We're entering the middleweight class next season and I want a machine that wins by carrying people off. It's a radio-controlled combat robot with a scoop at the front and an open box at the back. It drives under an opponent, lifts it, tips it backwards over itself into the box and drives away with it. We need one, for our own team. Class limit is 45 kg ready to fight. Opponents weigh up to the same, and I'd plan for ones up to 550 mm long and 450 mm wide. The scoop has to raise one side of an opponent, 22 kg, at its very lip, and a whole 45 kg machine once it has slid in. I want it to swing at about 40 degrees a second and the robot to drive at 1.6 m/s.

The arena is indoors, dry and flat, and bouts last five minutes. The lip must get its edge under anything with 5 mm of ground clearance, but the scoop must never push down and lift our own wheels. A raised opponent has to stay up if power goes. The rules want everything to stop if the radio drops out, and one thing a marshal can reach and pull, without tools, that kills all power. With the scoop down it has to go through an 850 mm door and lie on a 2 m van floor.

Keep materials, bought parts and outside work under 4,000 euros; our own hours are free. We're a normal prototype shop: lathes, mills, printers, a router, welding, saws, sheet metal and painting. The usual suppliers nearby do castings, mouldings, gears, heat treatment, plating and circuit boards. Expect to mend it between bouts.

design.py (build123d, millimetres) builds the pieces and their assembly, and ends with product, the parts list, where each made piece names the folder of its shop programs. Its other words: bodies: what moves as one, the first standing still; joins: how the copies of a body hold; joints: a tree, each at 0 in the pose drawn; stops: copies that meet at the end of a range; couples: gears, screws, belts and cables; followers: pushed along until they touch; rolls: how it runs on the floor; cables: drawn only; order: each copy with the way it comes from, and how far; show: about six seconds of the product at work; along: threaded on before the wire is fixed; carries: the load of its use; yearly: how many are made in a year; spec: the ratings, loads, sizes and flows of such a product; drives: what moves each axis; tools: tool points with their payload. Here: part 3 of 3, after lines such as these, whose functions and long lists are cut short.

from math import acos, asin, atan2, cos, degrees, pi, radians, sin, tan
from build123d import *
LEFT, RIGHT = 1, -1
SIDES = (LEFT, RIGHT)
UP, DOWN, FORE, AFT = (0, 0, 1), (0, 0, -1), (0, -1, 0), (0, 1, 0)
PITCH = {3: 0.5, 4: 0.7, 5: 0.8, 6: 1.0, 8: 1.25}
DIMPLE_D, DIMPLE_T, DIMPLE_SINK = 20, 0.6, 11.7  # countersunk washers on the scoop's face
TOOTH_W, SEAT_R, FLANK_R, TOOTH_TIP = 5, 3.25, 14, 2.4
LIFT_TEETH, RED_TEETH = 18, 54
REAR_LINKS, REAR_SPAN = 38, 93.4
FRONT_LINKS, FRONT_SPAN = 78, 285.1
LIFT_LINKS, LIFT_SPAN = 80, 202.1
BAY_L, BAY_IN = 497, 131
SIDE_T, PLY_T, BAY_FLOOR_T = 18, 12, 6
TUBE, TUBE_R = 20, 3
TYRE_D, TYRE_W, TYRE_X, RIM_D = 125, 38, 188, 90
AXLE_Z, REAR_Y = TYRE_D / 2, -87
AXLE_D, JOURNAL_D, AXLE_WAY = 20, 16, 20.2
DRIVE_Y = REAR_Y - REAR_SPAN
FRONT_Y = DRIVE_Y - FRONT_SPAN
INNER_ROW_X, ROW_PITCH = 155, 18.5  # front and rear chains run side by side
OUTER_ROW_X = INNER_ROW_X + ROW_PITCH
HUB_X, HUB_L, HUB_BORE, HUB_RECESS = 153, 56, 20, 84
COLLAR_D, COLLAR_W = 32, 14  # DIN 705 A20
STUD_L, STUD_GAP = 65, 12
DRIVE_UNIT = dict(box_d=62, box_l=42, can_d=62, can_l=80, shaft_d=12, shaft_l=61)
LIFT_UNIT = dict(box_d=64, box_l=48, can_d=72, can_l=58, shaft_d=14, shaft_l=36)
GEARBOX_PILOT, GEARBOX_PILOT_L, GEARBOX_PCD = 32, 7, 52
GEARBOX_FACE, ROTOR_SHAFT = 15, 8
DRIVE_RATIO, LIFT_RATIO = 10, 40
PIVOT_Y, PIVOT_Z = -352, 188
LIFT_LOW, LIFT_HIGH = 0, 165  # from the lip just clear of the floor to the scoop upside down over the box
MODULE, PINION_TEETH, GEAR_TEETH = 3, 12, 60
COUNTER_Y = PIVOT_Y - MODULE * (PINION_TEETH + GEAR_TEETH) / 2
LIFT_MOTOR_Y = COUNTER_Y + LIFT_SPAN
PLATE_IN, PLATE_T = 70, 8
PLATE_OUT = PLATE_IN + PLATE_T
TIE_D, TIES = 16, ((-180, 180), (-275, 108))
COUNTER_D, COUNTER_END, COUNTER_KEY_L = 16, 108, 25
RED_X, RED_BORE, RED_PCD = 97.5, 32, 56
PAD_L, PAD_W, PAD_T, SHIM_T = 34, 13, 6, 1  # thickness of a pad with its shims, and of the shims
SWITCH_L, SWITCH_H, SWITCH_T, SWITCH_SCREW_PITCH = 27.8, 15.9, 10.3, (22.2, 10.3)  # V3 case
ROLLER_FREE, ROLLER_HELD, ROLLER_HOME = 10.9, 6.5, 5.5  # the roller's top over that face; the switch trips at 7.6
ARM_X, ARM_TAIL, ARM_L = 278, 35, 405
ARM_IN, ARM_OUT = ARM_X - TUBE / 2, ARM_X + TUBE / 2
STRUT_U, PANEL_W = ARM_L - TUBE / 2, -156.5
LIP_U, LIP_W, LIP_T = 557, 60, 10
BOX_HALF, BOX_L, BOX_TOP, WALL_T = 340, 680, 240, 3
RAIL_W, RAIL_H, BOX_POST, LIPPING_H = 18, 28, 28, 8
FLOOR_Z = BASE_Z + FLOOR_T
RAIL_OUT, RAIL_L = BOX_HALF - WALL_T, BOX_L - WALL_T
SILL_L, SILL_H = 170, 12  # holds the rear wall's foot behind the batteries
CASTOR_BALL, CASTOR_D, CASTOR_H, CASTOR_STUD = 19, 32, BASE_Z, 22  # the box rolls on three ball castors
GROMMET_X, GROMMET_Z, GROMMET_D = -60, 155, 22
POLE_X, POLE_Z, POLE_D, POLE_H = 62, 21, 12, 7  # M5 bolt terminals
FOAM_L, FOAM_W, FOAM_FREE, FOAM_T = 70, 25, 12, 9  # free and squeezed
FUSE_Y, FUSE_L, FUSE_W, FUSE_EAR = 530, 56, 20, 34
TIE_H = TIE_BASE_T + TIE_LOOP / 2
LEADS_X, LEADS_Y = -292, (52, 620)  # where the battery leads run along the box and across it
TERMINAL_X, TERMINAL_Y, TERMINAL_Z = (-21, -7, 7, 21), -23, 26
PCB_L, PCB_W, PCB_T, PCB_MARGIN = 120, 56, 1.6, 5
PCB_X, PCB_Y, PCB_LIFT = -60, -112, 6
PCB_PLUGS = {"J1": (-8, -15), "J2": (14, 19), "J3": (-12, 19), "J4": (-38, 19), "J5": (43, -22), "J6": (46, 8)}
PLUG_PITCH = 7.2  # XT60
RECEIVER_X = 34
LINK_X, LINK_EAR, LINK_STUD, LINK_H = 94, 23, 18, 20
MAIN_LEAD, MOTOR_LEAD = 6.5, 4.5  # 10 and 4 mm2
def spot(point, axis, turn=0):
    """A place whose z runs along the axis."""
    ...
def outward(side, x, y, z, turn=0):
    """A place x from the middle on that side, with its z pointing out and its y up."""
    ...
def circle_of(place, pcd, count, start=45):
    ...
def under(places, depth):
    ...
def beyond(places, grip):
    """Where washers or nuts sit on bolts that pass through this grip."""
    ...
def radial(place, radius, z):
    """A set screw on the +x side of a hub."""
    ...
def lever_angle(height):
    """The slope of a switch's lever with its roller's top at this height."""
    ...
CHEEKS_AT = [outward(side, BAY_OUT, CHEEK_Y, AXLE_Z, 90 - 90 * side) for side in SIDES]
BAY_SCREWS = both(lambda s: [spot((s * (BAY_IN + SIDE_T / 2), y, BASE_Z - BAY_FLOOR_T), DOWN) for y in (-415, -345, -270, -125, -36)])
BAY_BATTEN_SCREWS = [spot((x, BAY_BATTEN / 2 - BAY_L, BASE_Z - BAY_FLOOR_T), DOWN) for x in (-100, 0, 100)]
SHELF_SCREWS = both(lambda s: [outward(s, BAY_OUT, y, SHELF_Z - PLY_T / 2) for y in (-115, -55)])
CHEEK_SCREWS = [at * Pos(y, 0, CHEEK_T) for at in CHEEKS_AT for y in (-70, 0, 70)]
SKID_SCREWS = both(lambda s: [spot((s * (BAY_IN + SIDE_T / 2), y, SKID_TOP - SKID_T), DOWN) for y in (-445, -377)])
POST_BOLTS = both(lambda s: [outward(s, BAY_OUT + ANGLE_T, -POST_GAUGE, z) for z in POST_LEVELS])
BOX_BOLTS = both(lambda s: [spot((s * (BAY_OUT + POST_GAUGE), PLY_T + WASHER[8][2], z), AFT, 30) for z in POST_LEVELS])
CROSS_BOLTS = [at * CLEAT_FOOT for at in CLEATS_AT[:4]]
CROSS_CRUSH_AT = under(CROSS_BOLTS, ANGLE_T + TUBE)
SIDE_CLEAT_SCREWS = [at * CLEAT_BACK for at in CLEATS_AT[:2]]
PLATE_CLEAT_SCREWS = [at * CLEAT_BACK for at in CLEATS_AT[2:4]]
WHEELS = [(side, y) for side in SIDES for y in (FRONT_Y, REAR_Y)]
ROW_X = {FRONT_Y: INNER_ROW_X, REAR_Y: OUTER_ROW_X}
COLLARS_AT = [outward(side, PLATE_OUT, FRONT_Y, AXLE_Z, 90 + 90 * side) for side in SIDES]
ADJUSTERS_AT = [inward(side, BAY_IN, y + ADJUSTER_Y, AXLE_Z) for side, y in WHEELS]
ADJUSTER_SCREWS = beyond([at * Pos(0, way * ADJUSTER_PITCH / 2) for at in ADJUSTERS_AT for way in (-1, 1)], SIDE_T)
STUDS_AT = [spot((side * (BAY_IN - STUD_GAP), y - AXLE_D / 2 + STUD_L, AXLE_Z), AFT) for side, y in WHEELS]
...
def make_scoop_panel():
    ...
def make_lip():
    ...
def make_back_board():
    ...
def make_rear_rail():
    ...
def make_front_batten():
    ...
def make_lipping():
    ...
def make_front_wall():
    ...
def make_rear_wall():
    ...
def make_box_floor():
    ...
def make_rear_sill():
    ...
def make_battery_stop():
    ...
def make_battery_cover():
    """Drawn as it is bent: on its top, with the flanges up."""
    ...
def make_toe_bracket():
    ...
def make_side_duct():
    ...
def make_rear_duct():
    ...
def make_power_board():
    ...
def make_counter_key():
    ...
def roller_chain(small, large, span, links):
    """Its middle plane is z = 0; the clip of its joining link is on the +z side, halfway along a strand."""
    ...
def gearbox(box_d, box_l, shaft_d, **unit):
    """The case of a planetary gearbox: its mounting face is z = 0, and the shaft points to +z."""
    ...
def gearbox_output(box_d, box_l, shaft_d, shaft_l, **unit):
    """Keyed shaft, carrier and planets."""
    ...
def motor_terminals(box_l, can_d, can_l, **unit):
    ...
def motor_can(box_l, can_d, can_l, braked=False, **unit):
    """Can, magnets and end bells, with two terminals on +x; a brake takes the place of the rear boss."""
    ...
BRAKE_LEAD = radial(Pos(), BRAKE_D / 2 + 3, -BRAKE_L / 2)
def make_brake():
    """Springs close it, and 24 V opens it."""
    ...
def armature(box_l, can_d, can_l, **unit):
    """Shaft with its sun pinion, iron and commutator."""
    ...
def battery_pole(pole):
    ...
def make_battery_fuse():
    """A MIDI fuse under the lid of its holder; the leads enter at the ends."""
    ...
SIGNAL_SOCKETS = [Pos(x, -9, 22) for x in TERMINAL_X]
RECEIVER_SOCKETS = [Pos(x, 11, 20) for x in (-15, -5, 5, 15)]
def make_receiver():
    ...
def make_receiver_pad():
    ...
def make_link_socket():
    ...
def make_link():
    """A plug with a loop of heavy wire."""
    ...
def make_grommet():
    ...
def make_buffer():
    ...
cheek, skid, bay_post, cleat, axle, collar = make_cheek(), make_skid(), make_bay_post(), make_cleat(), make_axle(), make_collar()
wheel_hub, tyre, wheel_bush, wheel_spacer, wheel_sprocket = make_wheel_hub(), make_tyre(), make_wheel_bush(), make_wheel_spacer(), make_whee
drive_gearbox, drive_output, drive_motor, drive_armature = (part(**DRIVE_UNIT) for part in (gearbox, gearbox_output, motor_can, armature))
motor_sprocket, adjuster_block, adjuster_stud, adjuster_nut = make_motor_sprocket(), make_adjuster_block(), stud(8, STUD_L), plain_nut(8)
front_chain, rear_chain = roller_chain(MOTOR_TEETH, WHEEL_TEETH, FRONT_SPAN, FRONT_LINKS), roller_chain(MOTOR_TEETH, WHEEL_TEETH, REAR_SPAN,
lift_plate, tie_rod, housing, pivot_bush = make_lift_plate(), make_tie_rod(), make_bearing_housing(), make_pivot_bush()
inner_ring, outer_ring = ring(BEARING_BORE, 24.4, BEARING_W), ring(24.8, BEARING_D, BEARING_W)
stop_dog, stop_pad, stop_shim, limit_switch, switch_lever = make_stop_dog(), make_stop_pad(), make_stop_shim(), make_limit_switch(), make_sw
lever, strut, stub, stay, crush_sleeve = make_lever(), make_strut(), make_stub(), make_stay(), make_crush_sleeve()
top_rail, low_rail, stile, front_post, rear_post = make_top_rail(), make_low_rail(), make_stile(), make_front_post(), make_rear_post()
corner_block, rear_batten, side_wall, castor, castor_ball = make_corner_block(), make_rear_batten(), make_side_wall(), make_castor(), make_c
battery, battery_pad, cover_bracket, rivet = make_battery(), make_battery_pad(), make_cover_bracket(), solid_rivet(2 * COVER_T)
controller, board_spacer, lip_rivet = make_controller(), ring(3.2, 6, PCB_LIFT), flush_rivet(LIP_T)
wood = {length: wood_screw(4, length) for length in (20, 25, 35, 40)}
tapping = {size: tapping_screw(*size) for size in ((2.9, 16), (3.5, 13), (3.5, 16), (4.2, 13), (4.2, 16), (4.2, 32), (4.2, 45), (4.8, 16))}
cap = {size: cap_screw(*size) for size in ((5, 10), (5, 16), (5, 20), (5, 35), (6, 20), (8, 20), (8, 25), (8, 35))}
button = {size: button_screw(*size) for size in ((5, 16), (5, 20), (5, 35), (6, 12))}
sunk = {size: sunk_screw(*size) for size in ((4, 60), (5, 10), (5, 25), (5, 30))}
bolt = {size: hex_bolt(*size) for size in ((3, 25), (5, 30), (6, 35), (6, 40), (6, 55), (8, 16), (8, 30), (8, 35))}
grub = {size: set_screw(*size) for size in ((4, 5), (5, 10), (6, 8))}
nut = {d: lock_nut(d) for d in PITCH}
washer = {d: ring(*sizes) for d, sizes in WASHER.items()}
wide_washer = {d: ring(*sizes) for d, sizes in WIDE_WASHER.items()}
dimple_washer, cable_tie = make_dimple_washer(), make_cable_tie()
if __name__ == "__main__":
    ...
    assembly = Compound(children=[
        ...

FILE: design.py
        *[at * bolt[8, 35] for at in POST_BOLTS],  # Post bolt
        *[at * bolt[8, 30] for at in BOX_BOLTS],  # Box bolt
        *[at * washer[8] for at in POST_WASHERS + JOINT_WASHERS],  # Post washer
        *[at * nut[8] for at in POST_NUTS + JOINT_NUTS],  # Post nut

        *[outward(LEFT, 0, y, AXLE_Z) * axle for y in (FRONT_Y, REAR_Y)],  # Axle
        *[at * collar for at in COLLARS_AT],  # Collar
        *[at * grub[6, 8] for at in COLLAR_SCREWS],  # Collar screw
        *[at * adjuster_block for at in ADJUSTERS_AT],  # Adjuster block
        *[at * sunk[5, 30] for at in ADJUSTER_SCREWS],  # Adjuster screw
        *[at * adjuster_stud for at in STUDS_AT],  # Adjuster stud
        *[at * adjuster_nut for at in STUD_NUTS],  # Adjuster nut
        *[outward(side, HUB_X, y, AXLE_Z) * wheel_hub for side, y in WHEELS],  # Wheel hub
        *[outward(side, TYRE_X, y, AXLE_Z) * tyre for side, y in WHEELS],  # Tyre
        *[at * wheel_bush for at in WHEEL_BUSHES_AT],  # Wheel bush
        *[outward(side, INNER_ROW_X + TOOTH_W, FRONT_Y, AXLE_Z) * wheel_spacer for side in SIDES],  # Wheel spacer
        *[outward(side, ROW_X[y], y, AXLE_Z) * wheel_sprocket for side, y in WHEELS],  # Wheel sprocket
        *[at * button[5, 35] for at in SPROCKET_SCREWS[FRONT_Y]],  # Front sprocket screw
        *[at * button[5, 16] for at in SPROCKET_SCREWS[REAR_Y]],  # Rear sprocket screw
        *[at * wide_washer[8] for at in AXLE_ENDS],  # Axle washer
        *[at * bolt[8, 16] for at in AXLE_BOLTS],  # Axle bolt
        *[at * drive_gearbox for at in DRIVES_AT],  # Drive gearbox
        *[at * KEY_UP * drive_output for at in DRIVES_AT],  # Drive output
        *[at * drive_motor for at in DRIVE_CANS_AT],  # Drive motor
        *[at * drive_armature for at in DRIVES_AT],  # Drive armature
        *[at * sunk[5, 30] for at in DRIVE_SCREWS],  # Drive screw
        *[at * motor_sprocket for at in MOTOR_SPROCKETS_AT],  # Motor sprocket
        *[at * grub[4, 5] for at in SPROCKET_SET_SCREWS],  # Sprocket set screw
        *[outward(side, INNER_ROW_X + TOOTH_W / 2, DRIVE_Y, AXLE_Z, 90 + 90 * side) * front_chain for side in SIDES],  # Front chain
        *[outward(side, OUTER_ROW_X + TOOTH_W / 2, DRIVE_Y, AXLE_Z, 90 - 90 * side) * rear_chain for side in SIDES],  # Rear chain

        *[at * lift_plate for at in PLATES_AT],  # Lift plate
        *[outward(LEFT, 0, y, z) * tie_rod for y, z in TIES],  # Tie rod
        *[at * cap[6, 20] for at in TIE_SCREWS],  # Tie screw
        *[at * housing for at in HOUSINGS_AT],  # Bearing housing
        *[at * cap[5, 16] for at in HOUSING_SCREWS],  # Housing screw

        *[at * outer_ring for at in BEARINGS_AT],  # Outer ring
        *[at * inner_ring for at in BEARINGS_AT],  # Inner ring
        *[outward(side, PLATE_OUT, PIVOT_Y, PIVOT_Z) * pivot_bush for side in SIDES],  # Pivot bush
        LIFT_UNIT_AT * gearbox(**LIFT_UNIT),  # Lift gearbox-1
        LIFT_UNIT_AT * Rot(0, 0, 180) * gearbox_output(**LIFT_UNIT),  # Lift output-1
        LIFT_CAN_AT * motor_can(**LIFT_UNIT, braked=True),  # Lift motor-1
        BRAKE_AT * make_brake(),  # Lift brake-1
        LIFT_UNIT_AT * armature(**LIFT_UNIT),  # Lift armature-1
        *[at * cap[5, 20] for at in LIFT_SCREWS],  # Lift motor screw
        *[at * washer[5] for at in LIFT_WASHERS],  # Lift motor washer
        LIFT_SPROCKET_AT * make_lift_sprocket(),  # Lift sprocket-1
        outward(RIGHT, RED_X + TOOTH_W / 2, LIFT_MOTOR_Y, PIVOT_Z) * roller_chain(LIFT_TEETH, RED_TEETH, LIFT_SPAN, LIFT_LINKS),  # Lift chain-1
        COUNTER_AT * make_countershaft(),  # Countershaft-1
        COUNTER_KEY_AT * make_counter_key(),  # Countershaft key-1
        RED_HUB_AT * make_red_sprocket_hub(),  # Red sprocket hub-1
        RED_AT * make_red_sprocket(),  # Red sprocket-1
        *[at * button[6, 12] for at in RED_SCREWS],  # Red sprocket screw
        *[at * grub[5, 10] for at in HUB_SET_SCREWS],  # Hub set screw
        SCOOP * outward(LEFT, 0, 0, 0) * make_pivot_bar(),  # Pivot bar-1
        SLEEVE_AT * make_pivot_sleeve(),  # Pivot sleeve-1
        GEAR_HUB_AT * make_gear_hub(),  # Gear hub-1
        GEAR_AT * make_lift_gear(),  # Lift gear-1
        *[at * cap[8, 20] for at in GEAR_SCREWS],  # Gear screw
        *[at * stop_dog for at in DOGS_AT],  # Stop dog
        *[at * cap[8, 25] for at in DOG_SCREWS],  # Dog screw
        LOCK_BOLT * cap[8, 35],  # Lock bolt-1
        STOP_AT * make_stop_block(),  # Stop block-1
        *[at * stop_shim for at in SHIMS_AT],  # Stop shim
        *[at * stop_pad for at in PADS_AT],  # Stop pad
        *[at * cap[8, 20] for at in STOP_SCREWS],  # Stop screw
        *[at * limit_switch for at in SWITCHES_AT],  # Limit switch
        *[at * switch_lever for at in SWITCH_LEVERS_AT],  # Switch lever
        *[at * bolt[3, 25] for at in SWITCH_SCREWS],  # Switch screw
        *[at * wide_washer[3] for at in SWITCH_WASHERS],  # Switch washer
        *[at * nut[3] for at in SWITCH_NUTS],  # Switch nut

        *[at * lever for at in LEVERS_AT],  # Lever
        ARMS_AT[0] * make_left_arm(),  # Left arm-1
        ARMS_AT[1] * make_right_arm(),  # Right arm-1
        *[SCOOP * Pos(side * ARM_X, -STRUT_U, PANEL_W) * strut for side in SIDES],  # Strut
        *[SCOOP * outward(side, ARM_OUT, -STRUT_U, PANEL_W + TUBE / 2) * stub for side in SIDES],  # Stub
        STRAP_AT * make_strap(),  # Strap-1
        *[at * stay for at in STAYS_AT],  # Stay
        HOOK_AT * make_hook(),  # Hook-1
        TIP_AT * make_hook_tip(),  # Hook tip-1
        *[at * crush_sleeve for at in CRUSH_AT + CROSS_CRUSH_AT],  # Crush sleeve
        *[at * bolt[6, 35] for at in PIVOT_BOLTS],  # Pivot bolt
        *[at * bolt[6, 40] for at in LEVER_BOLTS],  # Lever bolt
        HOOK_BOLT * bolt[6, 55],  # Hook bolt-1
        *[at * washer[6] for at in ARM_WASHERS + HOOK_WASHERS],  # Arm washer
        *[at * nut[6] for at in LEVER_NUTS + HOOK_NUTS],  # Arm nut
        *[at * bolt[5, 30] for at in TIP_BOLTS],  # Tip bolt
        *[at * nut[5] for at in TIP_NUTS],  # Tip nut
        PANEL_AT * make_scoop_panel(),  # Scoop panel-1
        PANEL_AT * make_lip(),  # Lip-1
        BOARD_AT * make_back_board(),  # Back board-1
        BUFFER_AT * make_buffer(),  # Buffer-1
        BUFFER_SCREW * tapping[4.2, 16],  # Buffer screw-1
        *[at * sunk[5, 10] for at in PANEL_BOLTS],  # Panel bolt
        *[at * dimple_washer for at in PANEL_BOLTS],  # Panel washer
        *[at * sunk[5, 10] for at in STAY_SCREWS],  # Stay screw
        *[at * lip_rivet for at in LIP_RIVETS],  # Lip rivet
        *[at * sunk[5, 25] for at in BOARD_BOLTS],  # Board bolt
        *[at * nut[5] for at in BOARD_NUTS],  # Board nut

        BOX_FLOOR_AT * make_box_floor(),  # Box floor-1
        *[at * top_rail for at in TOP_RAILS_AT],  # Top rail
        *[at * low_rail for at in LOW_RAILS_AT],  # Low rail
        *[at * stile for at in STILES_AT],  # Stile
        *[at * front_post for at in FRONT_POSTS_AT],  # Front post
        *[at * rear_post for at in REAR_POSTS_AT],  # Rear post
        *[at * corner_block for at in BLOCKS_AT],  # Corner block
        REAR_RAIL_AT * make_rear_rail(),  # Rear rail-1
        *[at * rear_batten for at in REAR_BATTENS_AT],  # Rear batten
        FRONT_BATTEN_AT * make_front_batten(),  # Front batten-1
        SILL_AT * make_rear_sill(),  # Rear sill-1
        FRONT_WALL_AT * make_front_wall(),  # Front wall-1
        Pos(0, PLY_T / 2, BOX_TOP - LIPPING_H / 2) * make_lipping(),  # Lipping-1
        *[at * side_wall for at in SIDE_WALLS_AT],  # Side wall
        REAR_WALL_AT * make_rear_wall(),  # Rear wall-1
        *[at * castor for at in CASTORS_AT],  # Castor
        *[at * castor_ball for at in BALLS_AT],  # Castor ball
        *[at * wood[35] for at in RAIL_SCREWS],  # Rail screw
        *[at * wood[35] for at in STILE_SCREWS],  # Stile screw
        *[at * wood[35] for at in FRONT_POST_SCREWS + BLOCK_SCREWS],  # Front wall screw
        *[at * wood[25] for at in FRONT_BATTEN_SCREWS],  # Front batten screw
        *[at * tapping[3.5, 16] for at in SIDE_WALL_SCREWS],  # Side wall screw
        *[at * tapping[4.2, 45] for at in REAR_POST_SCREWS],  # Rear wall screw
        *[at * tapping[3.5, 16] for at in SILL_SCREWS],  # Sill screw
        *[at * tapping[4.2, 32] for at in BOX_FLOOR_SCREWS],  # Box floor screw
        *[at * sunk[4, 60] for at in RIM_BOLTS],  # Rim bolt
        *[at * nut[4] for at in RIM_NUTS],  # Rim nut
        *[at * button[5, 35] for at in BATTEN_BOLTS],  # Batten bolt
        *[at * button[5, 20] for at in FLOOR_BOLTS],  # Floor bolt
        *[at * button[5, 16] for at in BRACKET_BOLTS],  # Bracket bolt
        *[at * washer[5] for at in CLEAT_WASHERS + COVER_WASHERS],  # Box washer
        *[at * nut[5] for at in CLEAT_NUTS + COVER_NUTS],  # Box nut
        *[at * tapping[4.2, 13] for at in RIM_CLEAT_SCREWS],  # Rim cleat screw
        *[at * wide_washer[8] for at in CASTOR_WASHERS],  # Castor washer
        *[at * nut[8] for at in CASTOR_NUTS],  # Castor nut
        GROMMET_AT * make_grommet(),  # Grommet-1
        AERIAL_SCREW * tapping[4.2, 13],  # Aerial screw-1

        *[at * battery for at in BATTERIES_AT],  # Battery
        *[at * battery_pad for at in FOAM_AT],  # Battery pad
        BATTERY_STOP_AT * make_battery_stop(),  # Battery stop-1
        *[at * tapping[3.5, 16] for at in BATTERY_STOP_SCREWS],  # Battery stop screw
        COVER_AT * make_battery_cover(),  # Battery cover-1
        *[at * cover_bracket for at in BRACKETS_AT],  # Cover bracket
        TOE_AT * make_toe_bracket(),  # Toe bracket-1
        *[at * rivet for at in BRACKET_RIVETS + TOE_RIVETS],  # Rivet
        SIDE_DUCT_AT * make_side_duct(),  # Side duct-1
        REAR_DUCT_AT * make_rear_duct(),  # Rear duct-1
        *[at * tapping[3.5, 13] for at in DUCT_SCREWS],  # Duct screw
        FUSE_AT * make_battery_fuse(),  # Battery fuse-1
        *[at * tapping[3.5, 13] for at in FUSE_SCREWS],  # Fuse screw
        *[at * cable_tie for at in CABLE_TIES_AT],  # Cable tie
        *[at * controller for at in CONTROLLERS_AT],  # Speed controller
        PCB_AT * make_power_board(),  # Power board-1
        *[at * board_spacer for at in under(PCB_SCREWS, PCB_T + PCB_LIFT)],  # Power board spacer
        *[at * tapping[2.9, 16] for at in PCB_SCREWS],  # Power board screw
        RECEIVER_AT * make_receiver(),  # Receiver-1
        RECEIVER_AT * Pos(0, 0, -3) * make_receiver_pad(),  # Receiver pad-1
        LINK_AT * make_link_socket(),  # Link socket-1
        LINK_AT * Pos(0, 0, LINK_H - 10) * make_link(),  # Link-1
        *[at * tapping[3.5, 13] for at in EAR_SCREWS],  # Ear screw
    ])


# ---------------------------------------------------------------- product

PLY, PINE, PRIMER, ORANGE, CREAM = "#d9ae74 wood", "#e2b877 wood", "#8c6669 paint", "#d2683c plastic", "#cfc5b2 paint"
ALU, BENT_ALU, S235, S355, C45 = "aluminium 6061-T6", "aluminium 5052-H32", "mild steel S235", "structural steel S355", "steel C45"
DRIVE_GEARMOTOR = f"planetary gearbox {DRIVE_RATIO}:1 with brushed motor 24 V 180 W 4900 rpm"
LIFT_GEARMOTOR = f"planetary gearbox {LIFT_RATIO}:1 with brushed motor 24 V 250 W 4000 rpm and spring brake 0.6 N m"
LIMIT_SWITCH, POWER_LINK = "limit switch V3 with roller lever 24 V 5 A", "removable power link 24 V 120 A"
BALL_CASTOR = f"ball transfer unit {CASTOR_BALL} mm, 35 kg, with M8 stud"

MADE = {
    ("plywood", PLY): ["Left side plate", "Right side plate", "Bay floor", "Cheek", "Back board"],
    ("plywood", "black paint"): ["Shelf"],
    ("plywood", CREAM): ["Front wall"],
    ("plywood", "#d2683c paint"): ["Box floor"],
    ("pine", PINE): ["Bay batten", "Top rail", "Low rail", "Rear rail", "Rear batten", "Front batten", "Stile", "Front post", "Corner block", "Lipping", "Rear sill", "Battery stop"],
    ("pine", "#453c30 paint"): ["Rear post"],
    ("phenolic laminate", ORANGE): ["Scoop panel"],
    ("phenolic laminate", "#f0e4d6 plastic"): ["Lip"],
    ("PC", "#484034 plastic"): ["Side wall", "Rear wall"],
    ("TPU", "black rubber"): ["Stop pad"],
    (ALU, "aluminium"): ["Bay post", "Cleat", "Wheel hub", "Wheel spacer", "Lift plate", "Tie rod", "Bearing housing", "Stop block", "Stop dog", "Adjuster block", "Crush sleeve", "Skid"],
    ("aluminium 7075-T6", "#7c2420 paint"): ["Red sprocket"],
    (BENT_ALU, "#bd5530 paint"): ["Battery cover"],
    (BENT_ALU, CREAM): ["Cover bracket"],
    (BENT_ALU, "aluminium"): ["Toe bracket", "Side duct", "Rear duct"],
    ("phosphor bronze", "bronze"): ["Wheel bush", "Pivot bush"],
    (S355, PRIMER): ["Cross tube", "Left arm", "Right arm", "Strut", "Stub", "Hook", "Strap", "Lever"],
    (S235, PRIMER): ["Stay"],
    (C45, PRIMER): ["Pivot bar"],
    (C45, "blackened steel"): ["Axle", "Wheel sprocket", "Motor sprocket", "Lift sprocket"],
    (C45, "zinc steel"): ["Red sprocket hub", "Gear hub", "Pivot sleeve", "Hook tip"],
    ("alloy steel 42CrMo4", "steel"): ["Countershaft"],
    ("alloy steel 42CrMo4", "#5e3a32 paint"): ["Lift gear"],
    ("FR4", "green"): ["Power board"],
}
STANDARD = {
    "WOOD 4x35": ["Bay screw", "Shelf screw", "Rail screw", "Stile screw", "Front wall screw"],
    "WOOD 4x20": ["Bay batten screw"], "WOOD 4x25": ["Front batten screw"], "WOOD 4x40": ["Cheek screw", "Skid screw"],
    "TAPPING 2.9x16": ["Power board screw"], "TAPPING 3.5x13": ["Ear screw", "Duct screw", "Fuse screw"],
    "TAPPING 3.5x16": ["Side wall screw", "Sill screw", "Battery stop screw"], "TAPPING 4.2x13": ["Aerial screw", "Rim cleat screw"], "TAPPING 4.2x16": ["Buffer screw"],
    "TAPPING 4.2x32": ["Box floor screw"], "TAPPING 4.2x45": ["Rear wall screw"], "TAPPING 4.8x16": ["Side cleat screw"],
    "ISO4762 M5x10": ["Cleat screw"], "ISO4762 M5x16": ["Housing screw"], "ISO4762 M5x20": ["Lift motor screw"], "ISO4762 M5x35": ["Cross tube bolt"],
    "ISO4762 M6x20": ["Tie screw"], "ISO4762 M8x20": ["Gear screw", "Stop screw"], "ISO4762 M8x25": ["Dog screw"], "ISO4762 M8x35": ["Lock bolt"],
    "ISO7380 M5x16": ["Rear sprocket screw", "Bracket bolt"], "ISO7380 M5x20": ["Floor bolt"],
    "ISO7380 M5x35": ["Front sprocket screw", "Batten bolt"], "ISO7380 M6x12": ["Red sprocket screw"],
    "ISO10642 M4x60": ["Rim bolt"], "ISO10642 M5x10": ["Stay screw", "Panel bolt"], "ISO10642 M5x25": ["Board bolt"], "ISO10642 M5x30": ["Drive screw", "Adjuster screw"],
    "ISO4017 M3x25": ["Switch screw"], "ISO4017 M5x30": ["Tip bolt"], "ISO4017 M6x35": ["Pivot bolt"], "ISO4017 M6x40": ["Lever bolt"], "ISO4017 M6x55": ["Hook bolt"],
    "ISO4017 M8x16": ["Axle bolt"], "ISO4017 M8x30": ["Box bolt"], "ISO4017 M8x35": ["Post bolt"], f"ROD M8x{STUD_L}": ["Adjuster stud"],
    "ISO4026 M4x5": ["Sprocket set screw"], "ISO4026 M5x10": ["Hub set screw"], "ISO4026 M6x8": ["Collar screw"],
    "ISO10511 M3": ["Switch nut"], "ISO10511 M4": ["Rim nut"], "ISO7040 M5": ["Cross tube nut", "Tip nut", "Board nut", "Box nut"],
    "ISO7040 M6": ["Arm nut"], "ISO7040 M8": ["Post nut", "Castor nut"], "ISO4032 M8": ["Adjuster nut"],
    "ISO7089 M5": ["Box washer", "Lift motor washer"], "ISO7089 M6": ["Arm washer"], "ISO7089 M8": ["Post washer"],
    "RIVET 4x4": ["Rivet"], "BEARING 6203": ["Inner ring", "Outer ring"],
}


def bought(name, finish, material, grams, **more):
    return {"bought": name, "finish": finish, "material": material, "grams": grams, **more}


def xyz(place):
    return [round(v, 3) for v in place.position]


def heading(place):
    return [round(v, 5) + 0.0 for v in place.z_axis.direction]


def female(places, d, depth):
    return [{"male": False, "d": d, "pitch": PITCH[d], "from": xyz(at), "to": xyz(at * Pos(0, 0, -depth))} for at in places]


GEARBOX_THREADS = female(circle_of(Pos(), GEARBOX_PCD, 4), 5, GEARBOX_FACE - 1)
pieces = {name: {"folder": name.lower().replace(" ", "_"), "material": material, "finish": finish} for (material, finish), names in MADE.items() for name in names}
UNPLATED = ("ISO4762", "ISO7380", "ISO4026", "BEARING", "RIVET")
pieces |= {name: {"bought": size, **({} if size.startswith(UNPLATED) else {"finish": "zinc steel"})} for size, names in STANDARD.items() for name in names}
pieces |= {
    "Drive gearbox": bought(DRIVE_GEARMOTOR, "steel", "steel", 480, threads=GEARBOX_THREADS),
    "Drive output": bought(DRIVE_GEARMOTOR, "steel", "steel", 210),
    "Drive motor": bought(DRIVE_GEARMOTOR, "black paint", "steel", 620),
    "Drive armature": bought(DRIVE_GEARMOTOR, "copper", "steel", 420),
    "Lift gearbox": bought(LIFT_GEARMOTOR, "aluminium", "steel", 600, threads=GEARBOX_THREADS),
    "Lift output": bought(LIFT_GEARMOTOR, "steel", "steel", 280),
    "Lift motor": bought(LIFT_GEARMOTOR, "black paint", "steel", 650),
    "Lift brake": bought(LIFT_GEARMOTOR, "black paint", "steel", 140),
    "Lift armature": bought(LIFT_GEARMOTOR, "copper", "steel", 450),
    "Front chain": bought(f"roller chain 06B-1, {FRONT_LINKS} links", "blackened steel", "steel", 305),
    "Rear chain": bought(f"roller chain 06B-1, {REAR_LINKS} links", "blackened steel", "steel", 150),
    "Lift chain": bought(f"roller chain 06B-1, {LIFT_LINKS} links", "#5e2420 paint", "steel", 310),
    "Tyre": bought(f"solid rubber tyre {TYRE_D} x {TYRE_W} for a {RIM_D} rim", "#2c2e2e rubber", "rubber NR", 245),
    "Collar": bought("shaft collar DIN 705 A20", "blackened steel", "steel", 52, threads=female([radial(Pos(), COLLAR_D / 2, COLLAR_W / 2)], 6, (COLLAR_D - AXLE_D) / 2)),
    "Countershaft key": bought(f"parallel key DIN 6885 A 5x5x{COUNTER_KEY_L}", "steel", "steel", 5),
    "Axle washer": bought("washer DIN 9021 M8", "zinc steel", "steel", 6),
    "Castor washer": bought("washer DIN 9021 M8", "zinc steel", "steel", 6),
    "Cross tube washer": bought("washer DIN 9021 M5", "zinc steel", "steel", 1.5),
    "Switch washer": bought("washer DIN 9021 M3", "zinc steel", "steel", 0.4),
    "Panel washer": bought(f"countersunk dimple washer M5 x {DIMPLE_D}", "zinc steel", "steel", 1.5),
    "Lip rivet": bought("countersunk rivet DIN 661 4 x 12", "aluminium", "aluminium", 0.5, set=True),
    "Castor": bought(BALL_CASTOR, "zinc steel", "steel", 75, threads=[{"male": True, "d": 8, "pitch": PITCH[8], "from": [0, 0, 0], "to": [0, 0, -CASTOR_STUD]}]),
    "Castor ball": bought(BALL_CASTOR, "steel", "steel", 28),
    "Limit switch": bought(LIMIT_SWITCH, "black plastic", "PBT-GF30", 9),
    "Switch lever": bought(LIMIT_SWITCH, "steel", "stainless steel", 1),
    "Stop shim": bought(f"stainless shim stock of 0.1 to 0.5 mm, cut to {PAD_L} x {PAD_W} and packed to {SHIM_T} mm", "steel", "stainless steel", 3.5),
    "Buffer": bought("rubber buffer 36 x 36", "#4a1c1c rubber", "rubber NR", 32),
    "Grommet": bought("rubber grommet for a 22 hole in a 12 panel", "black rubber", "rubber EPDM", 4),
    "Battery": bought("sealed lead-acid battery 12 V 9 Ah with M5 bolt terminals", "black plastic", "ABS", 2550),
    "Battery pad": bought(f"self-adhesive foam pad {FOAM_L} x {FOAM_W} x {FOAM_FREE}", "dark grey foam", "foam", 2),
    "Battery fuse": bought("MIDI fuse 32 V 80 A in its holder", "black plastic", "PA6", 45),
    "Cable tie": bought("cable tie on a self-adhesive base 20 x 20", "black plastic", "PA6", 1.5),
    "Speed controller": bought("reversing speed controller 24 V 60 A with current limit, thermal fold-back, limit inputs and brake output", "black paint", "aluminium", 170),
    "Receiver": bought("radio receiver 5 V, 3 channels, with fail-safe", "black plastic", "ABS", 28),
    "Receiver pad": bought("self-adhesive foam pad 40 x 28 x 3", "dark grey foam", "foam", 1),
    "Power board spacer": bought("nylon spacer 3.2 x 6 x 6", "white plastic", "PA6", 0.2),
    "Link socket": bought(POWER_LINK, "black plastic", "PA6", 60),
    "Link": bought(POWER_LINK, "#a81e1e plastic", "PA6", 25),
}


def copy(name, *numbers):
    return [f"{name}-{n}" for n in numbers or (1,)]


def every(name, count):
    return copy(name, *range(1, 1 + (count if isinstance(count, int) else len(count))))


def ones(*names):
    return [f"{name}-1" for name in names]


def wheel_screws(k):
    side, y = WHEELS[k - 1]
    return ("Front sprocket screw" if y == FRONT_Y else "Rear sprocket screw"), range(1, 5) if side == LEFT else range(5, 9)


WHEEL_NAMES = ["left front wheel", "left rear wheel", "right front wheel", "right rear wheel"]
SIDE_NAMES = {1: "left", 2: "right"}
bodies = {
    "chassis": ["Bay floor-1"],
    "scoop": [
        *ones("Pivot bar", "Pivot sleeve", "Gear hub", "Lift gear", "Left arm", "Right arm", "Strap", "Hook", "Hook tip", "Hook bolt"),
        *ones("Scoop panel", "Lip", "Back board", "Buffer", "Buffer screw"), *copy("Hub set screw", 3, 4),
        *[c for name in ("Stop dog", "Lever", "Strut", "Stub", "Stay", "Pivot bolt", "Tip bolt", "Tip nut", "Stay screw") for c in every(name, 2)],
        *[c for name in ("Panel bolt", "Panel washer") for c in every(name, PANEL_BOLTS)], *every("Dog screw", DOG_SCREWS), *every("Arm washer", ARM_WASHERS + HOOK_WASHERS),
        *every("Gear screw", GEAR_SCREWS), *every("Crush sleeve", CRUSH_AT), *every("Lever bolt", LEVER_BOLTS), *every("Arm nut", LEVER_NUTS + HOOK_NUTS),
        *every("Lip rivet", LIP_RIVETS), *every("Board bolt", BOARD_BOLTS), *every("Board nut", BOARD_NUTS),
    ],
    "countershaft": [*ones("Countershaft", "Countershaft key", "Red sprocket hub", "Red sprocket"), "Hub set screw-2", *every("Inner ring", 2), *every("Red sprocket screw", RED_SCREWS)],
    "lift output": ones("Lift output", "Lift sprocket", "Hub set screw"),
    "lift armature": ["Lift armature-1"],
    "lower switch": ["Switch lever-1"],
    "upper switch": ["Switch lever-2"],
    **{f"castor {k}": [f"Castor ball-{k}"] for k in (1, 2, 3)},
}
for k, wheel in enumerate(WHEEL_NAMES, 1):
    screw, numbers = wheel_screws(k)
    bodies[wheel] = [f"Wheel hub-{k}", f"Tyre-{k}", f"Wheel sprocket-{k}", *copy("Wheel bush", 2 * k - 1, 2 * k), *copy(screw, *numbers), *([f"Wheel spacer-{(k + 1) // 2}"] if k % 2 else [])]
for k, side in SIDE_NAMES.items():
    bodies[f"{side} output"] = [f"Drive output-{k}", *copy("Motor sprocket", 2 * k - 1, 2 * k), *copy("Sprocket set screw", 2 * k - 1, 2 * k)]
    bodies[f"{side} armature"] = [f"Drive armature-{k}"]

SLEEVED = ones("Left arm", "Right arm", *["Left arm"] * 4, *["Right arm"] * 4, "Hook", "Left arm", *["Cross tube"] * 4)
joins = [
    # MIG fillets
    *[[f"Strut-{k}", other, "weld"] for k, arm in ((1, "Left arm-1"), (2, "Right arm-1")) for other in (arm, "Strap-1", f"Stub-{k}")],
    *[[f"Stay-{k}", other, "weld"] for k, arm in ((1, "Left arm-1"), (2, "Right arm-1")) for other in (arm, "Strap-1")],
    ["Hook-1", "Left arm-1", "weld"],
    *[[f"Wheel bush-{n}", f"Wheel hub-{(n + 1) // 2}", "press"] for n in range(1, 9)],
    *[[f"Tyre-{k}", f"Wheel hub-{k}", "glue"] for k in range(1, 5)],
    *[[f"Pivot bush-{k}", f"Lift plate-{k}", "press"] for k in (1, 2)],
    ["Inner ring-1", "Countershaft-1", "press"],
    # retaining compound
    ["Inner ring-2", "Countershaft-1", "glue"],
    *[[f"Crush sleeve-{k}", tube, "glue"] for k, tube in enumerate(SLEEVED, 1)],
    # adhesive
    *[[f"Stop shim-{k}", "Stop block-1", "glue"] for k in (1, 2)],
    *[[f"Stop pad-{k}", f"Stop shim-{k}", "glue"] for k in (1, 2)],
    *[[f"Corner block-{k}", f"Front post-{k}", "glue"] for k in (1, 2)],
    ["Rear sill-1", "Box floor-1", "glue"], ["Lipping-1", "Front wall-1", "glue"], ["Grommet-1", "Front wall-1", "snap"],
    # self-adhesive
    *[[f"Battery pad-{k}", f"Battery-{2 - k % 2}", "glue"] for k in range(1, 1 + len(FOAM_AT))],
    *[[f"Cable tie-{k}", base, "glue"] for k, base in enumerate(("Box floor-1", "Box floor-1", "Lift plate-1", "Left side plate-1"), 1)],
    ["Receiver pad-1", "Shelf-1", "glue"], ["Receiver-1", "Receiver pad-1", "glue"],
]


def hinge(name, y, z, x=0, way=1, **more):
    return {"name": name, "type": "hinge", "on": "chassis", "moves": name, "at": [x, y, z], "axis": [way, 0, 0], **more}


joints = [
    hinge("lift", PIVOT_Y, PIVOT_Z, way=-1, moves="scoop", range=[LIFT_LOW, LIFT_HIGH]),
    hinge("countershaft", COUNTER_Y, PIVOT_Z, way=-1),
    hinge("lift output", LIFT_MOTOR_Y, PIVOT_Z, -PLATE_IN, -1),
    hinge("lift armature", LIFT_MOTOR_Y, PIVOT_Z, way=-1),
    *[hinge(name, y, AXLE_Z, side * (TYRE_X + TYRE_W / 2)) for name, (side, y) in zip(WHEEL_NAMES, WHEELS)],
    *[hinge(f"{name} {part}", DRIVE_Y, AXLE_Z, side * x) for name, side in zip(SIDE_NAMES.values(), SIDES) for part, x in (("output", BAY_IN), ("armature", 50))],
    *[
        {"name": name, "type": "hinge", "on": "chassis", "moves": name, "at": xyz(at), "axis": heading(at), "range": [round(lever_angle(height) - pose, 2) for height in (ROLLER_HOME, ROLLER_FREE)]}
        for name, at, pose in zip(("lower switch", "upper switch"), SWITCH_LEVERS_AT, SWITCH_POSES)
    ],
    *[{"name": f"castor {k}", "type": "ball", "on": "chassis", "moves": f"castor {k}", "at": xyz(at), "axis": list(UP), "slack": True} for k, at in enumerate(BALLS_AT, 1)],
]
couples = [
    {"follows": "countershaft", "drive": "lift", "ratio": -GEAR_TEETH / PINION_TEETH, "between": ["Countershaft-1", "Lift gear-1"]},
    {"follows": "lift output", "drive": "countershaft", "between": ["Lift sprocket-1", "Red sprocket-1"], "belt": "Lift chain-1"},
    {"follows": "lift armature", "drive": "lift output", "ratio": LIFT_RATIO, "between": ["Lift armature-1", "Lift output-1"], "unit": True},
]
for k, side in SIDE_NAMES.items():
    couples += [
        {"follows": f"{side} output", "drive": f"{side} rear wheel", "between": [f"Motor sprocket-{2 * k}", f"Wheel sprocket-{2 * k}"], "belt": f"Rear chain-{k}"},
        {"follows": f"{side} front wheel", "drive": f"{side} output", "between": [f"Wheel sprocket-{2 * k - 1}", f"Motor sprocket-{2 * k - 1}"], "belt": f"Front chain-{k}"},
        {"follows": f"{side} armature", "drive": f"{side} output", "ratio": DRIVE_RATIO, "between": [f"Drive armature-{k}", f"Drive output-{k}"], "unit": True},
    ]

# Lift: the motor's 0.6 N m, and 0.98 at its current limit, x 600 x 0.57. A whole opponent in mid-scoop asks 193 N m.
# Wheels: the motor's 0.35 N m, and 1.02 at its current limit, x 20 x 0.64; 1.6 m/s.
drives = [
    {"joint": "lift", "by": ["Lift motor-1", "Lift armature-1"], "rated": 200, "peak": 330, "speed": 40, "brake": True},
    *[{"joint": f"{side} rear wheel", "by": [f"Drive motor-{k}", f"Drive armature-{k}"], "rated": 4.5, "peak": 13, "speed": 1470, "brake": False} for k, side in SIDE_NAMES.items()],
]


def cable(d, colour, *corners):
    """A lead along these corners, each rounded to four and a half diameters where there is room."""
    points = [Vector(c.position if isinstance(c, Location) else c) for c in corners]
    runs = [b - a for a, b in zip(points, points[1:])]
    through = [(points[0], runs[0])]
    for k, (point, arrive, leave) in enumerate(zip(points[1:], runs, runs[1:])):
        room = min(arrive.length * (0.9 if k == 0 else 0.49), leave.length * (0.9 if k == len(runs) - 2 else 0.49))
        back = min(4.5 * d * max(tan(radians(arrive.get_angle(leave)) / 2), 0.5), room)
        through += [(point - arrive.normalized() * back, arrive), (point + leave.normalized() * back, leave)]
    through.append((points[-1], runs[-1]))
    return {"d": d, "finish": f"{colour} rubber", "through": [["chassis", [round(v, 1) for v in p], [round(v, 3) for v in way.normalized()]] for p, way in through]}


def above(place, z):
    return (place.position.X, place.position.Y, z)

def arch(d, colour, start, end, z, *by):
    return cable(d, colour, start, above(start, z), *[(x, y, z) for x, y in by], above(end, z), end)


def plug(name, pole=0):
    return PCB_AT * Pos(PCB_PLUGS[name][0] + pole * PLUG_PITCH / 2, PCB_PLUGS[name][1], PCB_T)


def terminal(controller, k):
    return CONTROLLERS_AT[controller] * Pos(TERMINAL_X[k], TERMINAL_Y, TERMINAL_Z)


def lug(battery, pole, way=-1):
    """Where a lead leaves the ring lug on a battery's terminal."""
    return Pos(way * POLE_D / 2, -POLE_H / 2, 0) * BATTERIES_AT[battery] * battery_pole(pole)


def to_bay(shift, z):
    """Through the second tie, out of the side duct and through the grommet."""
    front, x = LEADS_Y[0] - 2 * shift, GROMMET_X + shift
    return [(LEADS_X, front, z), (x - 50, front, z), (x, front, GROMMET_Z), (x, -32, GROMMET_Z)]


def switch_lead(k):
    """Along the lift plate, over to the side plate, under the cross tube and up to the lift controller."""
    start, socket = SWITCHES_AT[k] * Pos(0, -SWITCH_H), CONTROLLERS_AT[1] * SIGNAL_SOCKETS[3 - k]
    plate_tie, side_tie = CABLE_TIES_AT[2] * Pos(0, 0, TIE_H), CABLE_TIES_AT[3] * Pos(0, 4 * k - 2, TIE_H)
    (x, _, z), top = side_tie.position, 150 + 6 * k
    on_plate = [start * Pos(0, -24, 0), plate_tie * Pos(25, 0, 0), (100, -305, 70)] if k == 0 else [start * Pos(0, -18, 0)]
    return cable(3, "black", start, *on_plate, (x, -245, z), (x, -88 - 6 * k, z), (x, -80 - 6 * k, top), (x, socket.position.Y, top), above(socket, top), socket)


# Supply: two 12 V 9 Ah batteries in series, 24 V, 34 A at the motors' ratings and 81 A at their limits, on 10 mm2 leads with M5 ring lugs.
#   Plus runs through the 80 A battery fuse and the 120 A link, which cuts everything, to the 85 A stud J1 of the power board; minus goes to its twin, J6.
#   Each controller has a 30 A fuse, an XT60 and 4 mm2 leads of its own. It limits its motor's current, and folds it back to the rating after 10 s.
#   J2 feeds controller 1, left drive motor: 10 A, limit 29 A. J4 feeds controller 3, right drive motor, likewise.
#   J3 feeds controller 2, lift motor: 14 A, limit 23 A. Its brake output, 24 V 0.3 A on a twin lead, opens the brake only while the motor runs.
#   Both limit switches go to controller 2 on twin leads; while one is held, the lift only creeps on toward that stop, at 4 A.
#   5 V 0.1 A from the board's step-down module, on its own 0.5 A fuse, feeds the receiver by J5; a three-wire lead runs from it to each controller.
LINK_STUDS = [LINK_AT * Pos(x, 0, LINK_H + 5) for x in (-LINK_STUD, LINK_STUD)]
MOTOR_ENDS = [[at * end for end in motor_terminals(**unit)] for at, unit in ((DRIVE_CANS_AT[0], DRIVE_UNIT), (LIFT_CAN_AT, LIFT_UNIT), (DRIVE_CANS_AT[1], DRIVE_UNIT))]
FUSE_ENDS = [FUSE_AT * Pos(way * FUSE_L / 2, 0, 12) for way in (1, -1)]
BRAKE_END, BRAKE_SOCKET = BRAKE_AT * BRAKE_LEAD, CONTROLLERS_AT[1] * SIGNAL_SOCKETS[1]
ABREAST = MAIN_LEAD / 2 + 0.1
PLUS_Z, MINUS_Z = FLOOR_Z + TIE_H + ABREAST, FLOOR_Z + TIE_H - ABREAST
MINUS_Y, SILL_LEAD_Z = RAIL_L - ABREAST - 0.5, FLOOR_Z + SILL_H + ABREAST + 0.5
cables = [
    cable(MAIN_LEAD, "red", lug(0, 1), lug(1, -1, 1)),
    cable(MAIN_LEAD, "red", lug(1, 1), Pos(-22, 0, 0) * lug(1, 1), (-206, LEADS_Y[1], PLUS_Z), (FUSE_ENDS[0].position.X, LEADS_Y[1], PLUS_Z), FUSE_ENDS[0]),
    cable(
        MAIN_LEAD, "red", FUSE_ENDS[1], FUSE_ENDS[1] * Pos(-30, 0, 0), (LEADS_X, FUSE_Y - 130, PLUS_Z), *to_bay(ABREAST, PLUS_Z),
        (LINK_X + LINK_STUD, -56, 166), above(LINK_STUDS[1], 166), LINK_STUDS[1],
    ),
    cable(
        MAIN_LEAD, "black", lug(0, -1), Pos(-12, 0, 0) * lug(0, -1), *[(side * (SILL_L / 2 + 10), MINUS_Y, SILL_LEAD_Z) for side in SIDES],
        (-128, MINUS_Y, MINUS_Z), (-160, MINUS_Y, MINUS_Z), (-212, LEADS_Y[1], MINUS_Z), (LEADS_X, LEADS_Y[1], MINUS_Z),
        *to_bay(-ABREAST, MINUS_Z), above(plug("J6"), 188), plug("J6"),
    ),
    arch(MAIN_LEAD, "red", LINK_STUDS[0], plug("J1"), 152),
    *[arch(MOTOR_LEAD, colour, plug(name, 2 * k - 1), terminal(n, k), z[k]) for n, (name, z) in enumerate((("J2", (164, 146)), ("J3", (152, 152)), ("J4", (146, 152)))) for k, colour in enumerate(("black", "red"))],
    *[
        cable(MOTOR_LEAD, colour, terminal(n, 2 + k), above(terminal(n, 2 + k), z + 6 * k), end * Pos(0, 0, reach), end)
        for n, (z, reach) in enumerate(((176, 72), (170, 62), (174, 72))) for k, (colour, end) in enumerate(zip(("black", "red"), MOTOR_ENDS[n]))
    ],
    cable(3, "black", BRAKE_END, BRAKE_END * Pos(0, 0, 70), above(BRAKE_SOCKET, 186), BRAKE_SOCKET),
    *[arch(2, "black", RECEIVER_AT * RECEIVER_SOCKETS[3 - n], at * SIGNAL_SOCKETS[0], 136, *by) for n, (at, by) in enumerate(zip(CONTROLLERS_AT, ([(49, -56)], [(0, -74), (0, -56)], [(-44, -74), (-50, -54)])))],
    arch(2, "red", plug("J5"), RECEIVER_AT * RECEIVER_SOCKETS[0], 133, (0, -135)),
    switch_lead(0), switch_lead(1),
    cable(1.2, "black", RECEIVER_AT * Pos(0, -8, 16), (RECEIVER_X, PCB_Y - 8, 186), (-93, -1.5, 190), AERIAL_SCREW * Pos(0, -2.1, -1.5)),
]


def put(copies, way=UP, travel=60, **more):
    return {"put": copies if isinstance(copies, list) else [copies], "from": list(way), "travel": travel, **more}


def guide(copies, *moves):
    """A step of several straight moves, from the place outward."""
    return {"put": copies, "path": [list(move) for move in moves]}


def fit(name, places, travel=45, only=None, first=1):
    """Steps that bring copies in along their own z, one step for each direction."""
    ways = {}
    for number, place in enumerate(places, first):
        if only is None or number in only:
            ways.setdefault(tuple(heading(place)), []).append(f"{name}-{number}")
    return [put(copies, way, travel) for way, copies in ways.items()]


def group(name, *steps):
    return {"group": name, "steps": list(steps)}


def start(*copies):
    return {"put": list(copies)}


def out(side):
    return (side, 0, 0)


SCOOP_UP, SCOOP_FORE = Vector(heading(SCOOP)), Vector(heading(ARMS_AT[0]))


def side_group(k, side):
    mine = lambda count: range(1 + (k - 1) * count, 1 + k * count)
    return group(
        f"{SIDE_NAMES[k]} side", start(f"{SIDE_NAMES[k].title()} side plate-1"),
        put([f"Drive {part}-{k}" for part in ("gearbox", "output", "motor", "armature")], out(-side), 80), *fit("Drive screw", DRIVE_SCREWS, only=mine(4)),
        put(f"Bay post-{k}", out(side)), *fit("Post bolt", POST_BOLTS, only=mine(2)), *fit("Post washer", POST_WASHERS, only=mine(2)), *fit("Post nut", POST_NUTS, only=mine(2)),
    )


def plate_group(k, side):
    motor = [put(ones("Lift gearbox", "Lift output", "Lift motor", "Lift armature", "Lift brake"), out(LEFT)), *fit("Lift motor washer", LIFT_WASHERS), *fit("Lift motor screw", LIFT_SCREWS)]
    stops = [
        put("Stop block-1", out(LEFT)), *fit("Stop screw", STOP_SCREWS), *fit("Stop shim", SHIMS_AT), *fit("Stop pad", PADS_AT), *[put([f"Limit switch-{n}", f"Switch lever-{n}"], out(LEFT)) for n in (1, 2)],
        *fit("Switch screw", SWITCH_SCREWS), *fit("Switch washer", SWITCH_WASHERS), *fit("Switch nut", SWITCH_NUTS), put("Cable tie-3", out(LEFT)), *fit("Lock bolt", [LOCK_BOLT]),
    ]
    return group(
        f"{SIDE_NAMES[k]} lift plate", start(f"Lift plate-{k}"), put(f"Pivot bush-{k}", out(side)),
        put(f"Bearing housing-{k}", out(-side)), *fit("Housing screw", HOUSING_SCREWS, only=range(4 * k - 3, 4 * k + 1)),
        put(f"Cleat-{k + 2}", out(side)), *fit("Cleat screw", PLATE_CLEAT_SCREWS, only=[k]), *(motor if side == RIGHT else stops),
    )


def adjusters(*numbers):
    """Stud, nut, block and nut on each end of an axle."""
    return [
        put(copy("Adjuster stud", *numbers), AFT, 25), put(copy("Adjuster nut", *numbers), AFT),
        put(copy("Adjuster block", *numbers), AFT, 35), put(copy("Adjuster nut", *[len(WHEELS) + k for k in numbers]), AFT, 15),
    ]


def cross_bolts(*numbers):
    return [*fit("Cross tube bolt", CROSS_BOLTS, only=numbers), *fit("Cross tube washer", CROSS_WASHERS, 14, numbers), *fit("Cross tube nut", CROSS_NUTS, 12, numbers)]


def wheel_group(k):
    side, y = WHEELS[k - 1]
    screw, numbers = wheel_screws(k)
    return group(
        WHEEL_NAMES[k - 1], start(f"Wheel hub-{k}"), put(f"Tyre-{k}", out(side)), *fit("Wheel bush", WHEEL_BUSHES_AT, only=(2 * k - 1, 2 * k)),
        *([put(f"Wheel spacer-{(k + 1) // 2}", out(-side))] if y == FRONT_Y else []), put(f"Wheel sprocket-{k}", out(-side)), *fit(screw, SPROCKET_SCREWS[y], only=numbers),
    )


def box_side_group(k, side):
    return group(
        f"{SIDE_NAMES[k]} box side", start(f"Low rail-{k}"), put([f"Front post-{k}", f"Rear post-{k}"], out(-side)), put(f"Stile-{k}", out(side)), put(f"Top rail-{k}", out(side)),
        *fit("Rail screw", RAIL_SCREWS, only=range(4 * k - 3, 4 * k + 1)), *fit("Stile screw", STILE_SCREWS, only=(2 * k - 1, 2 * k)), put(f"Corner block-{k}", out(-side)),
        put(f"Side wall-{k}", out(side)), *fit("Side wall screw", SIDE_WALL_SCREWS, only=range(8 * k - 7, 8 * k + 1)),
    )


def battery_group(k):
    return group(f"battery {k}", start(f"Battery-{k}"), *fit("Battery pad", beyond(FOAM_AT, 0), only=range(k, 1 + len(FOAM_AT), 2)))


order = [
    start("Bay floor-1"), put("Bay batten-1"), *fit("Bay batten screw", BAY_BATTEN_SCREWS),
    side_group(1, LEFT), put("@left side", UP, 200), *fit("Bay screw", BAY_SCREWS, only=range(1, 6)),

    plate_group(1, LEFT), plate_group(2, RIGHT),
    group("countershaft", start("Countershaft-1"), put(ones("Outer ring", "Inner ring"), out(RIGHT), 200)),
    group(
        "gear", start("Gear hub-1"), put("Lift gear-1", out(LEFT)), *fit("Gear screw", GEAR_SCREWS), put(every("Stop dog", 2), out(RIGHT)), *fit("Dog screw", DOG_SCREWS),
        put("Pivot bar-1", out(LEFT), 420), *fit("Hub set screw", HUB_SET_SCREWS, 14, [3]),
    ),
    group("red wheel", start("Red sprocket hub-1"), put("Red sprocket-1", out(RIGHT)), *fit("Red sprocket screw", RED_SCREWS)),
    group("cross tube", start("Cross tube-1"), put(copy("Crush sleeve", 13, 14, 15, 16))),
    group(
        "lift frame", start("@right lift plate"), put(every("Tie rod", 2), out(LEFT), 160), put("@left lift plate", out(LEFT)), *fit("Tie screw", TIE_SCREWS),
        put("@countershaft", out(LEFT), 230), put(["Outer ring-2", "Inner ring-2"], out(RIGHT)), put("@gear", out(LEFT), 400), put("Pivot sleeve-1", out(RIGHT), 220),
        put("Countershaft key-1", AFT, 12), put("@red wheel", out(RIGHT)), put("Lift sprocket-1", out(RIGHT)), *fit("Hub set screw", HUB_SET_SCREWS, 14, (1, 2, 4)),
        {"put": ["Lift chain-1"], "in_place": "threaded"}, put("@cross tube", out(LEFT), 420), *cross_bolts(3, 4),
        put("Axle-1", out(LEFT), 420), *fit("Collar", COLLARS_AT, 150), *fit("Collar screw", COLLAR_SCREWS), *adjusters(1, 3),
    ),
    group("rear axle", start("Axle-2"), *adjusters(2, 4)),
    put("@lift frame", out(RIGHT), 450), put("@rear axle", out(RIGHT), 400), *fit("Adjuster screw", ADJUSTER_SCREWS, only=range(1, 5)),
    side_group(2, RIGHT), put("@right side", out(RIGHT), 300), *fit("Adjuster screw", ADJUSTER_SCREWS, only=range(5, 9)), *fit("Bay screw", BAY_SCREWS, only=range(6, 11)),
    put(every("Skid", 2), DOWN), *fit("Skid screw", SKID_SCREWS),
    put(copy("Cleat", 1, 2)), *cross_bolts(1, 2), *fit("Side cleat screw", SIDE_CLEAT_SCREWS), put("Cable tie-4", out(RIGHT), 15),

    group(
        "controls", start("Shelf-1"), put(every("Speed controller", 3)), put("Link socket-1"), *fit("Ear screw", EAR_SCREWS), put(every("Power board spacer", 4)),
        put("Power board-1"), *fit("Power board screw", PCB_SCREWS), put("Receiver pad-1"), put("Receiver-1"),
    ),
    put("@controls", AFT, 170), *fit("Shelf screw", SHELF_SCREWS),

    *fit("Motor sprocket", MOTOR_SPROCKETS_AT, only=(1, 3)), *fit("Motor sprocket", MOTOR_SPROCKETS_AT, only=(2, 4)), *fit("Sprocket set screw", SPROCKET_SET_SCREWS, 12),
    *[step for k, (side, y) in enumerate(WHEELS, 1) for step in (wheel_group(k), put(f"@{WHEEL_NAMES[k - 1]}", out(side), 80))],
    *fit("Axle washer", AXLE_ENDS), *fit("Axle bolt", AXLE_BOLTS),
    *[{"put": [name], "in_place": "threaded"} for name in every("Front chain", 2) + every("Rear chain", 2)],
    *fit("Cheek", CHEEKS_AT), *fit("Cheek screw", CHEEK_SCREWS),

    group(
        "scoop", start("Strap-1"), put(every("Strut", 2), SCOOP_UP), put(ones("Left arm", "Right arm"), SCOOP_UP), put(every("Stay", 2), -SCOOP_FORE),
        put("Stub-1", out(LEFT)), put("Stub-2", out(RIGHT)), put("Hook-1", out(LEFT)),
        put(copy("Crush sleeve", 1, 3, 4, 5, 6, 11), out(LEFT)), put(copy("Crush sleeve", 2, 7, 8, 9, 10, 12), out(RIGHT)),
        *fit("Arm washer", ARM_WASHERS + HOOK_WASHERS, only=(11, 12)), *fit("Hook bolt", [HOOK_BOLT], 60), *fit("Arm nut", HOOK_NUTS, first=9),
        put("Hook tip-1", heading(HOOK_AT), 110), *fit("Tip bolt", TIP_BOLTS), *fit("Tip nut", TIP_NUTS),
        put("Scoop panel-1", SCOOP_FORE, 340), *fit("Panel washer", PANEL_BOLTS), *fit("Panel bolt", PANEL_BOLTS), *fit("Stay screw", STAY_SCREWS),
        put("Lip-1", SCOOP_UP), *fit("Lip rivet", LIP_RIVETS), put("Back board-1", heading(BOARD_AT * spot((0, 0, 0), AFT)), 190), *fit("Board bolt", BOARD_BOLTS), *fit("Board nut", BOARD_NUTS),
        *fit("Buffer", [BUFFER_AT]), *fit("Buffer screw", [BUFFER_SCREW]),
    ),
    put("Lever-1", out(LEFT)), put("Lever-2", out(RIGHT)), put("@scoop", SCOOP_FORE, 220, aside={"Lever-1": [-3, 0, 0], "Lever-2": [3, 0, 0]}),
    *fit("Arm washer", ARM_WASHERS[:-1]), *fit("Lever bolt", LEVER_BOLTS, 50), *fit("Arm nut", LEVER_NUTS, 20), *fit("Pivot bolt", PIVOT_BOLTS),

    box_side_group(1, LEFT), box_side_group(2, RIGHT),
    group(
        "box", start("Box floor-1"), put("Rear sill-1"), put("@left box side"), put("@right box side"), put("Front batten-1"), put(every("Rear batten", 2), AFT),
        *fit("Box floor screw", BOX_FLOOR_SCREWS), put("Front wall-1", FORE), *fit("Front wall screw", FRONT_POST_SCREWS + BLOCK_SCREWS), *fit("Front batten screw", FRONT_BATTEN_SCREWS),
        put("Lipping-1"), put("Grommet-1", FORE), *fit("Aerial screw", [AERIAL_SCREW]), put("Rear rail-1", AFT), put("Rear wall-1", AFT), *fit("Rear wall screw", REAR_POST_SCREWS, 55),
        *fit("Sill screw", SILL_SCREWS), *fit("Rim bolt", RIM_BOLTS, 70), *fit("Rim nut", RIM_NUTS),
        put(copy("Cleat", 5, 6)), *fit("Batten bolt", BATTEN_BOLTS), *fit("Floor bolt", CLEAT_BOLTS),
        *fit("Box washer", CLEAT_WASHERS), *fit("Box nut", CLEAT_NUTS),
        put("Battery stop-1", FORE), *fit("Battery stop screw", BATTERY_STOP_SCREWS),
        *[put([f"Castor-{k}", f"Castor ball-{k}"], DOWN) for k in (1, 2, 3)], *fit("Castor washer", CASTOR_WASHERS), *fit("Castor nut", CASTOR_NUTS),
    ),
    put("@box", AFT), *fit("Post washer", JOINT_WASHERS, first=5), *fit("Box bolt", BOX_BOLTS), *fit("Post nut", JOINT_NUTS, 20, first=5),

    *[step for k in (1, 2) for step in (battery_group(k), guide([f"@battery {k}"], (0, -30, 0), (0, 0, 220)))],
    put(copy("Cable tie", 1, 2)), *fit("Battery fuse", [FUSE_AT]), *fit("Fuse screw", FUSE_SCREWS),
    guide(ones("Side duct"), (25, 0, 0), (0, 0, 220)), guide(ones("Rear duct"), (0, -25, 0), (0, 0, 220)),
    guide(copy("Duct screw", 1, 2), (0, 0, 20), (40, 0, 0), (0, 0, 200)), guide(copy("Duct screw", 3, 4), (0, 0, 20), (0, -40, 0), (0, 0, 200)),
    put("Cleat-7"), *fit("Rim cleat screw", RIM_CLEAT_SCREWS),
    group("cover", start("Battery cover-1"), put(every("Cover bracket", 2)), put("Toe bracket-1", FORE), *fit("Rivet", BRACKET_RIVETS + TOE_RIVETS)),
    guide(["@cover"], (0, -25, 0), (0, 0, 220)), *fit("Floor bolt", TOE_BOLTS, first=3), *fit("Bracket bolt", BRACKET_BOLTS), *fit("Box washer", COVER_WASHERS, 20, first=5), *fit("Box nut", COVER_NUTS, 20, first=5),
    put("Link-1"),
]

product = {
    "name": "Middleweight combat robot",
    "yearly": 1,
    "pieces": pieces,
    "bodies": bodies,
    "joins": joins,
    "joints": joints,
    "stops": [{"joint": "lift", "at": LIFT_LOW, "between": ["Stop dog-1", "Stop pad-1"]}, {"joint": "lift", "at": LIFT_HIGH, "between": ["Stop dog-2", "Stop pad-2"]}],
    "couples": couples,
    "followers": [{"joint": name, "between": [f"Switch lever-{k}", f"Stop dog-{k}"], "toward": 1} for k, name in ((1, "lower switch"), (2, "upper switch"))],
    "rolls": {"along": list(FORE), "wheels": [*[[name, f"Tyre-{k}"] for k, name in enumerate(WHEEL_NAMES, 1)], *[[f"castor {k}.lean", f"Castor ball-{k}"] for k in (1, 2, 3)]]},
    "drives": drives,
    "tools": [{"on": "Lip-1", "at": xyz(PANEL_AT * Pos(0, LIP_W / 2, LIP_T)), "payload_kg": 22}],
    "carries": [{"on": ["Scoop panel-1", "Lip-1"], "newtons": 216}, {"on": ["Scoop panel-1"], "newtons": 440}, {"on": ["Box floor-1"], "newtons": 440}],
    "cables": cables,
    "order": order,
    "show": [
        {"move": {"roll": 400}, "seconds": 0.8}, {"move": {"lift": 45, "roll": 520}, "seconds": 1.2},
        {"move": {"lift": 160}, "seconds": 3}, {"move": {"lift": 110, "roll": 200}, "seconds": 1.4},
    ],
    "spec": {"grams": 45000, "volts": 24, "size": [760, 1805, 280]},
}
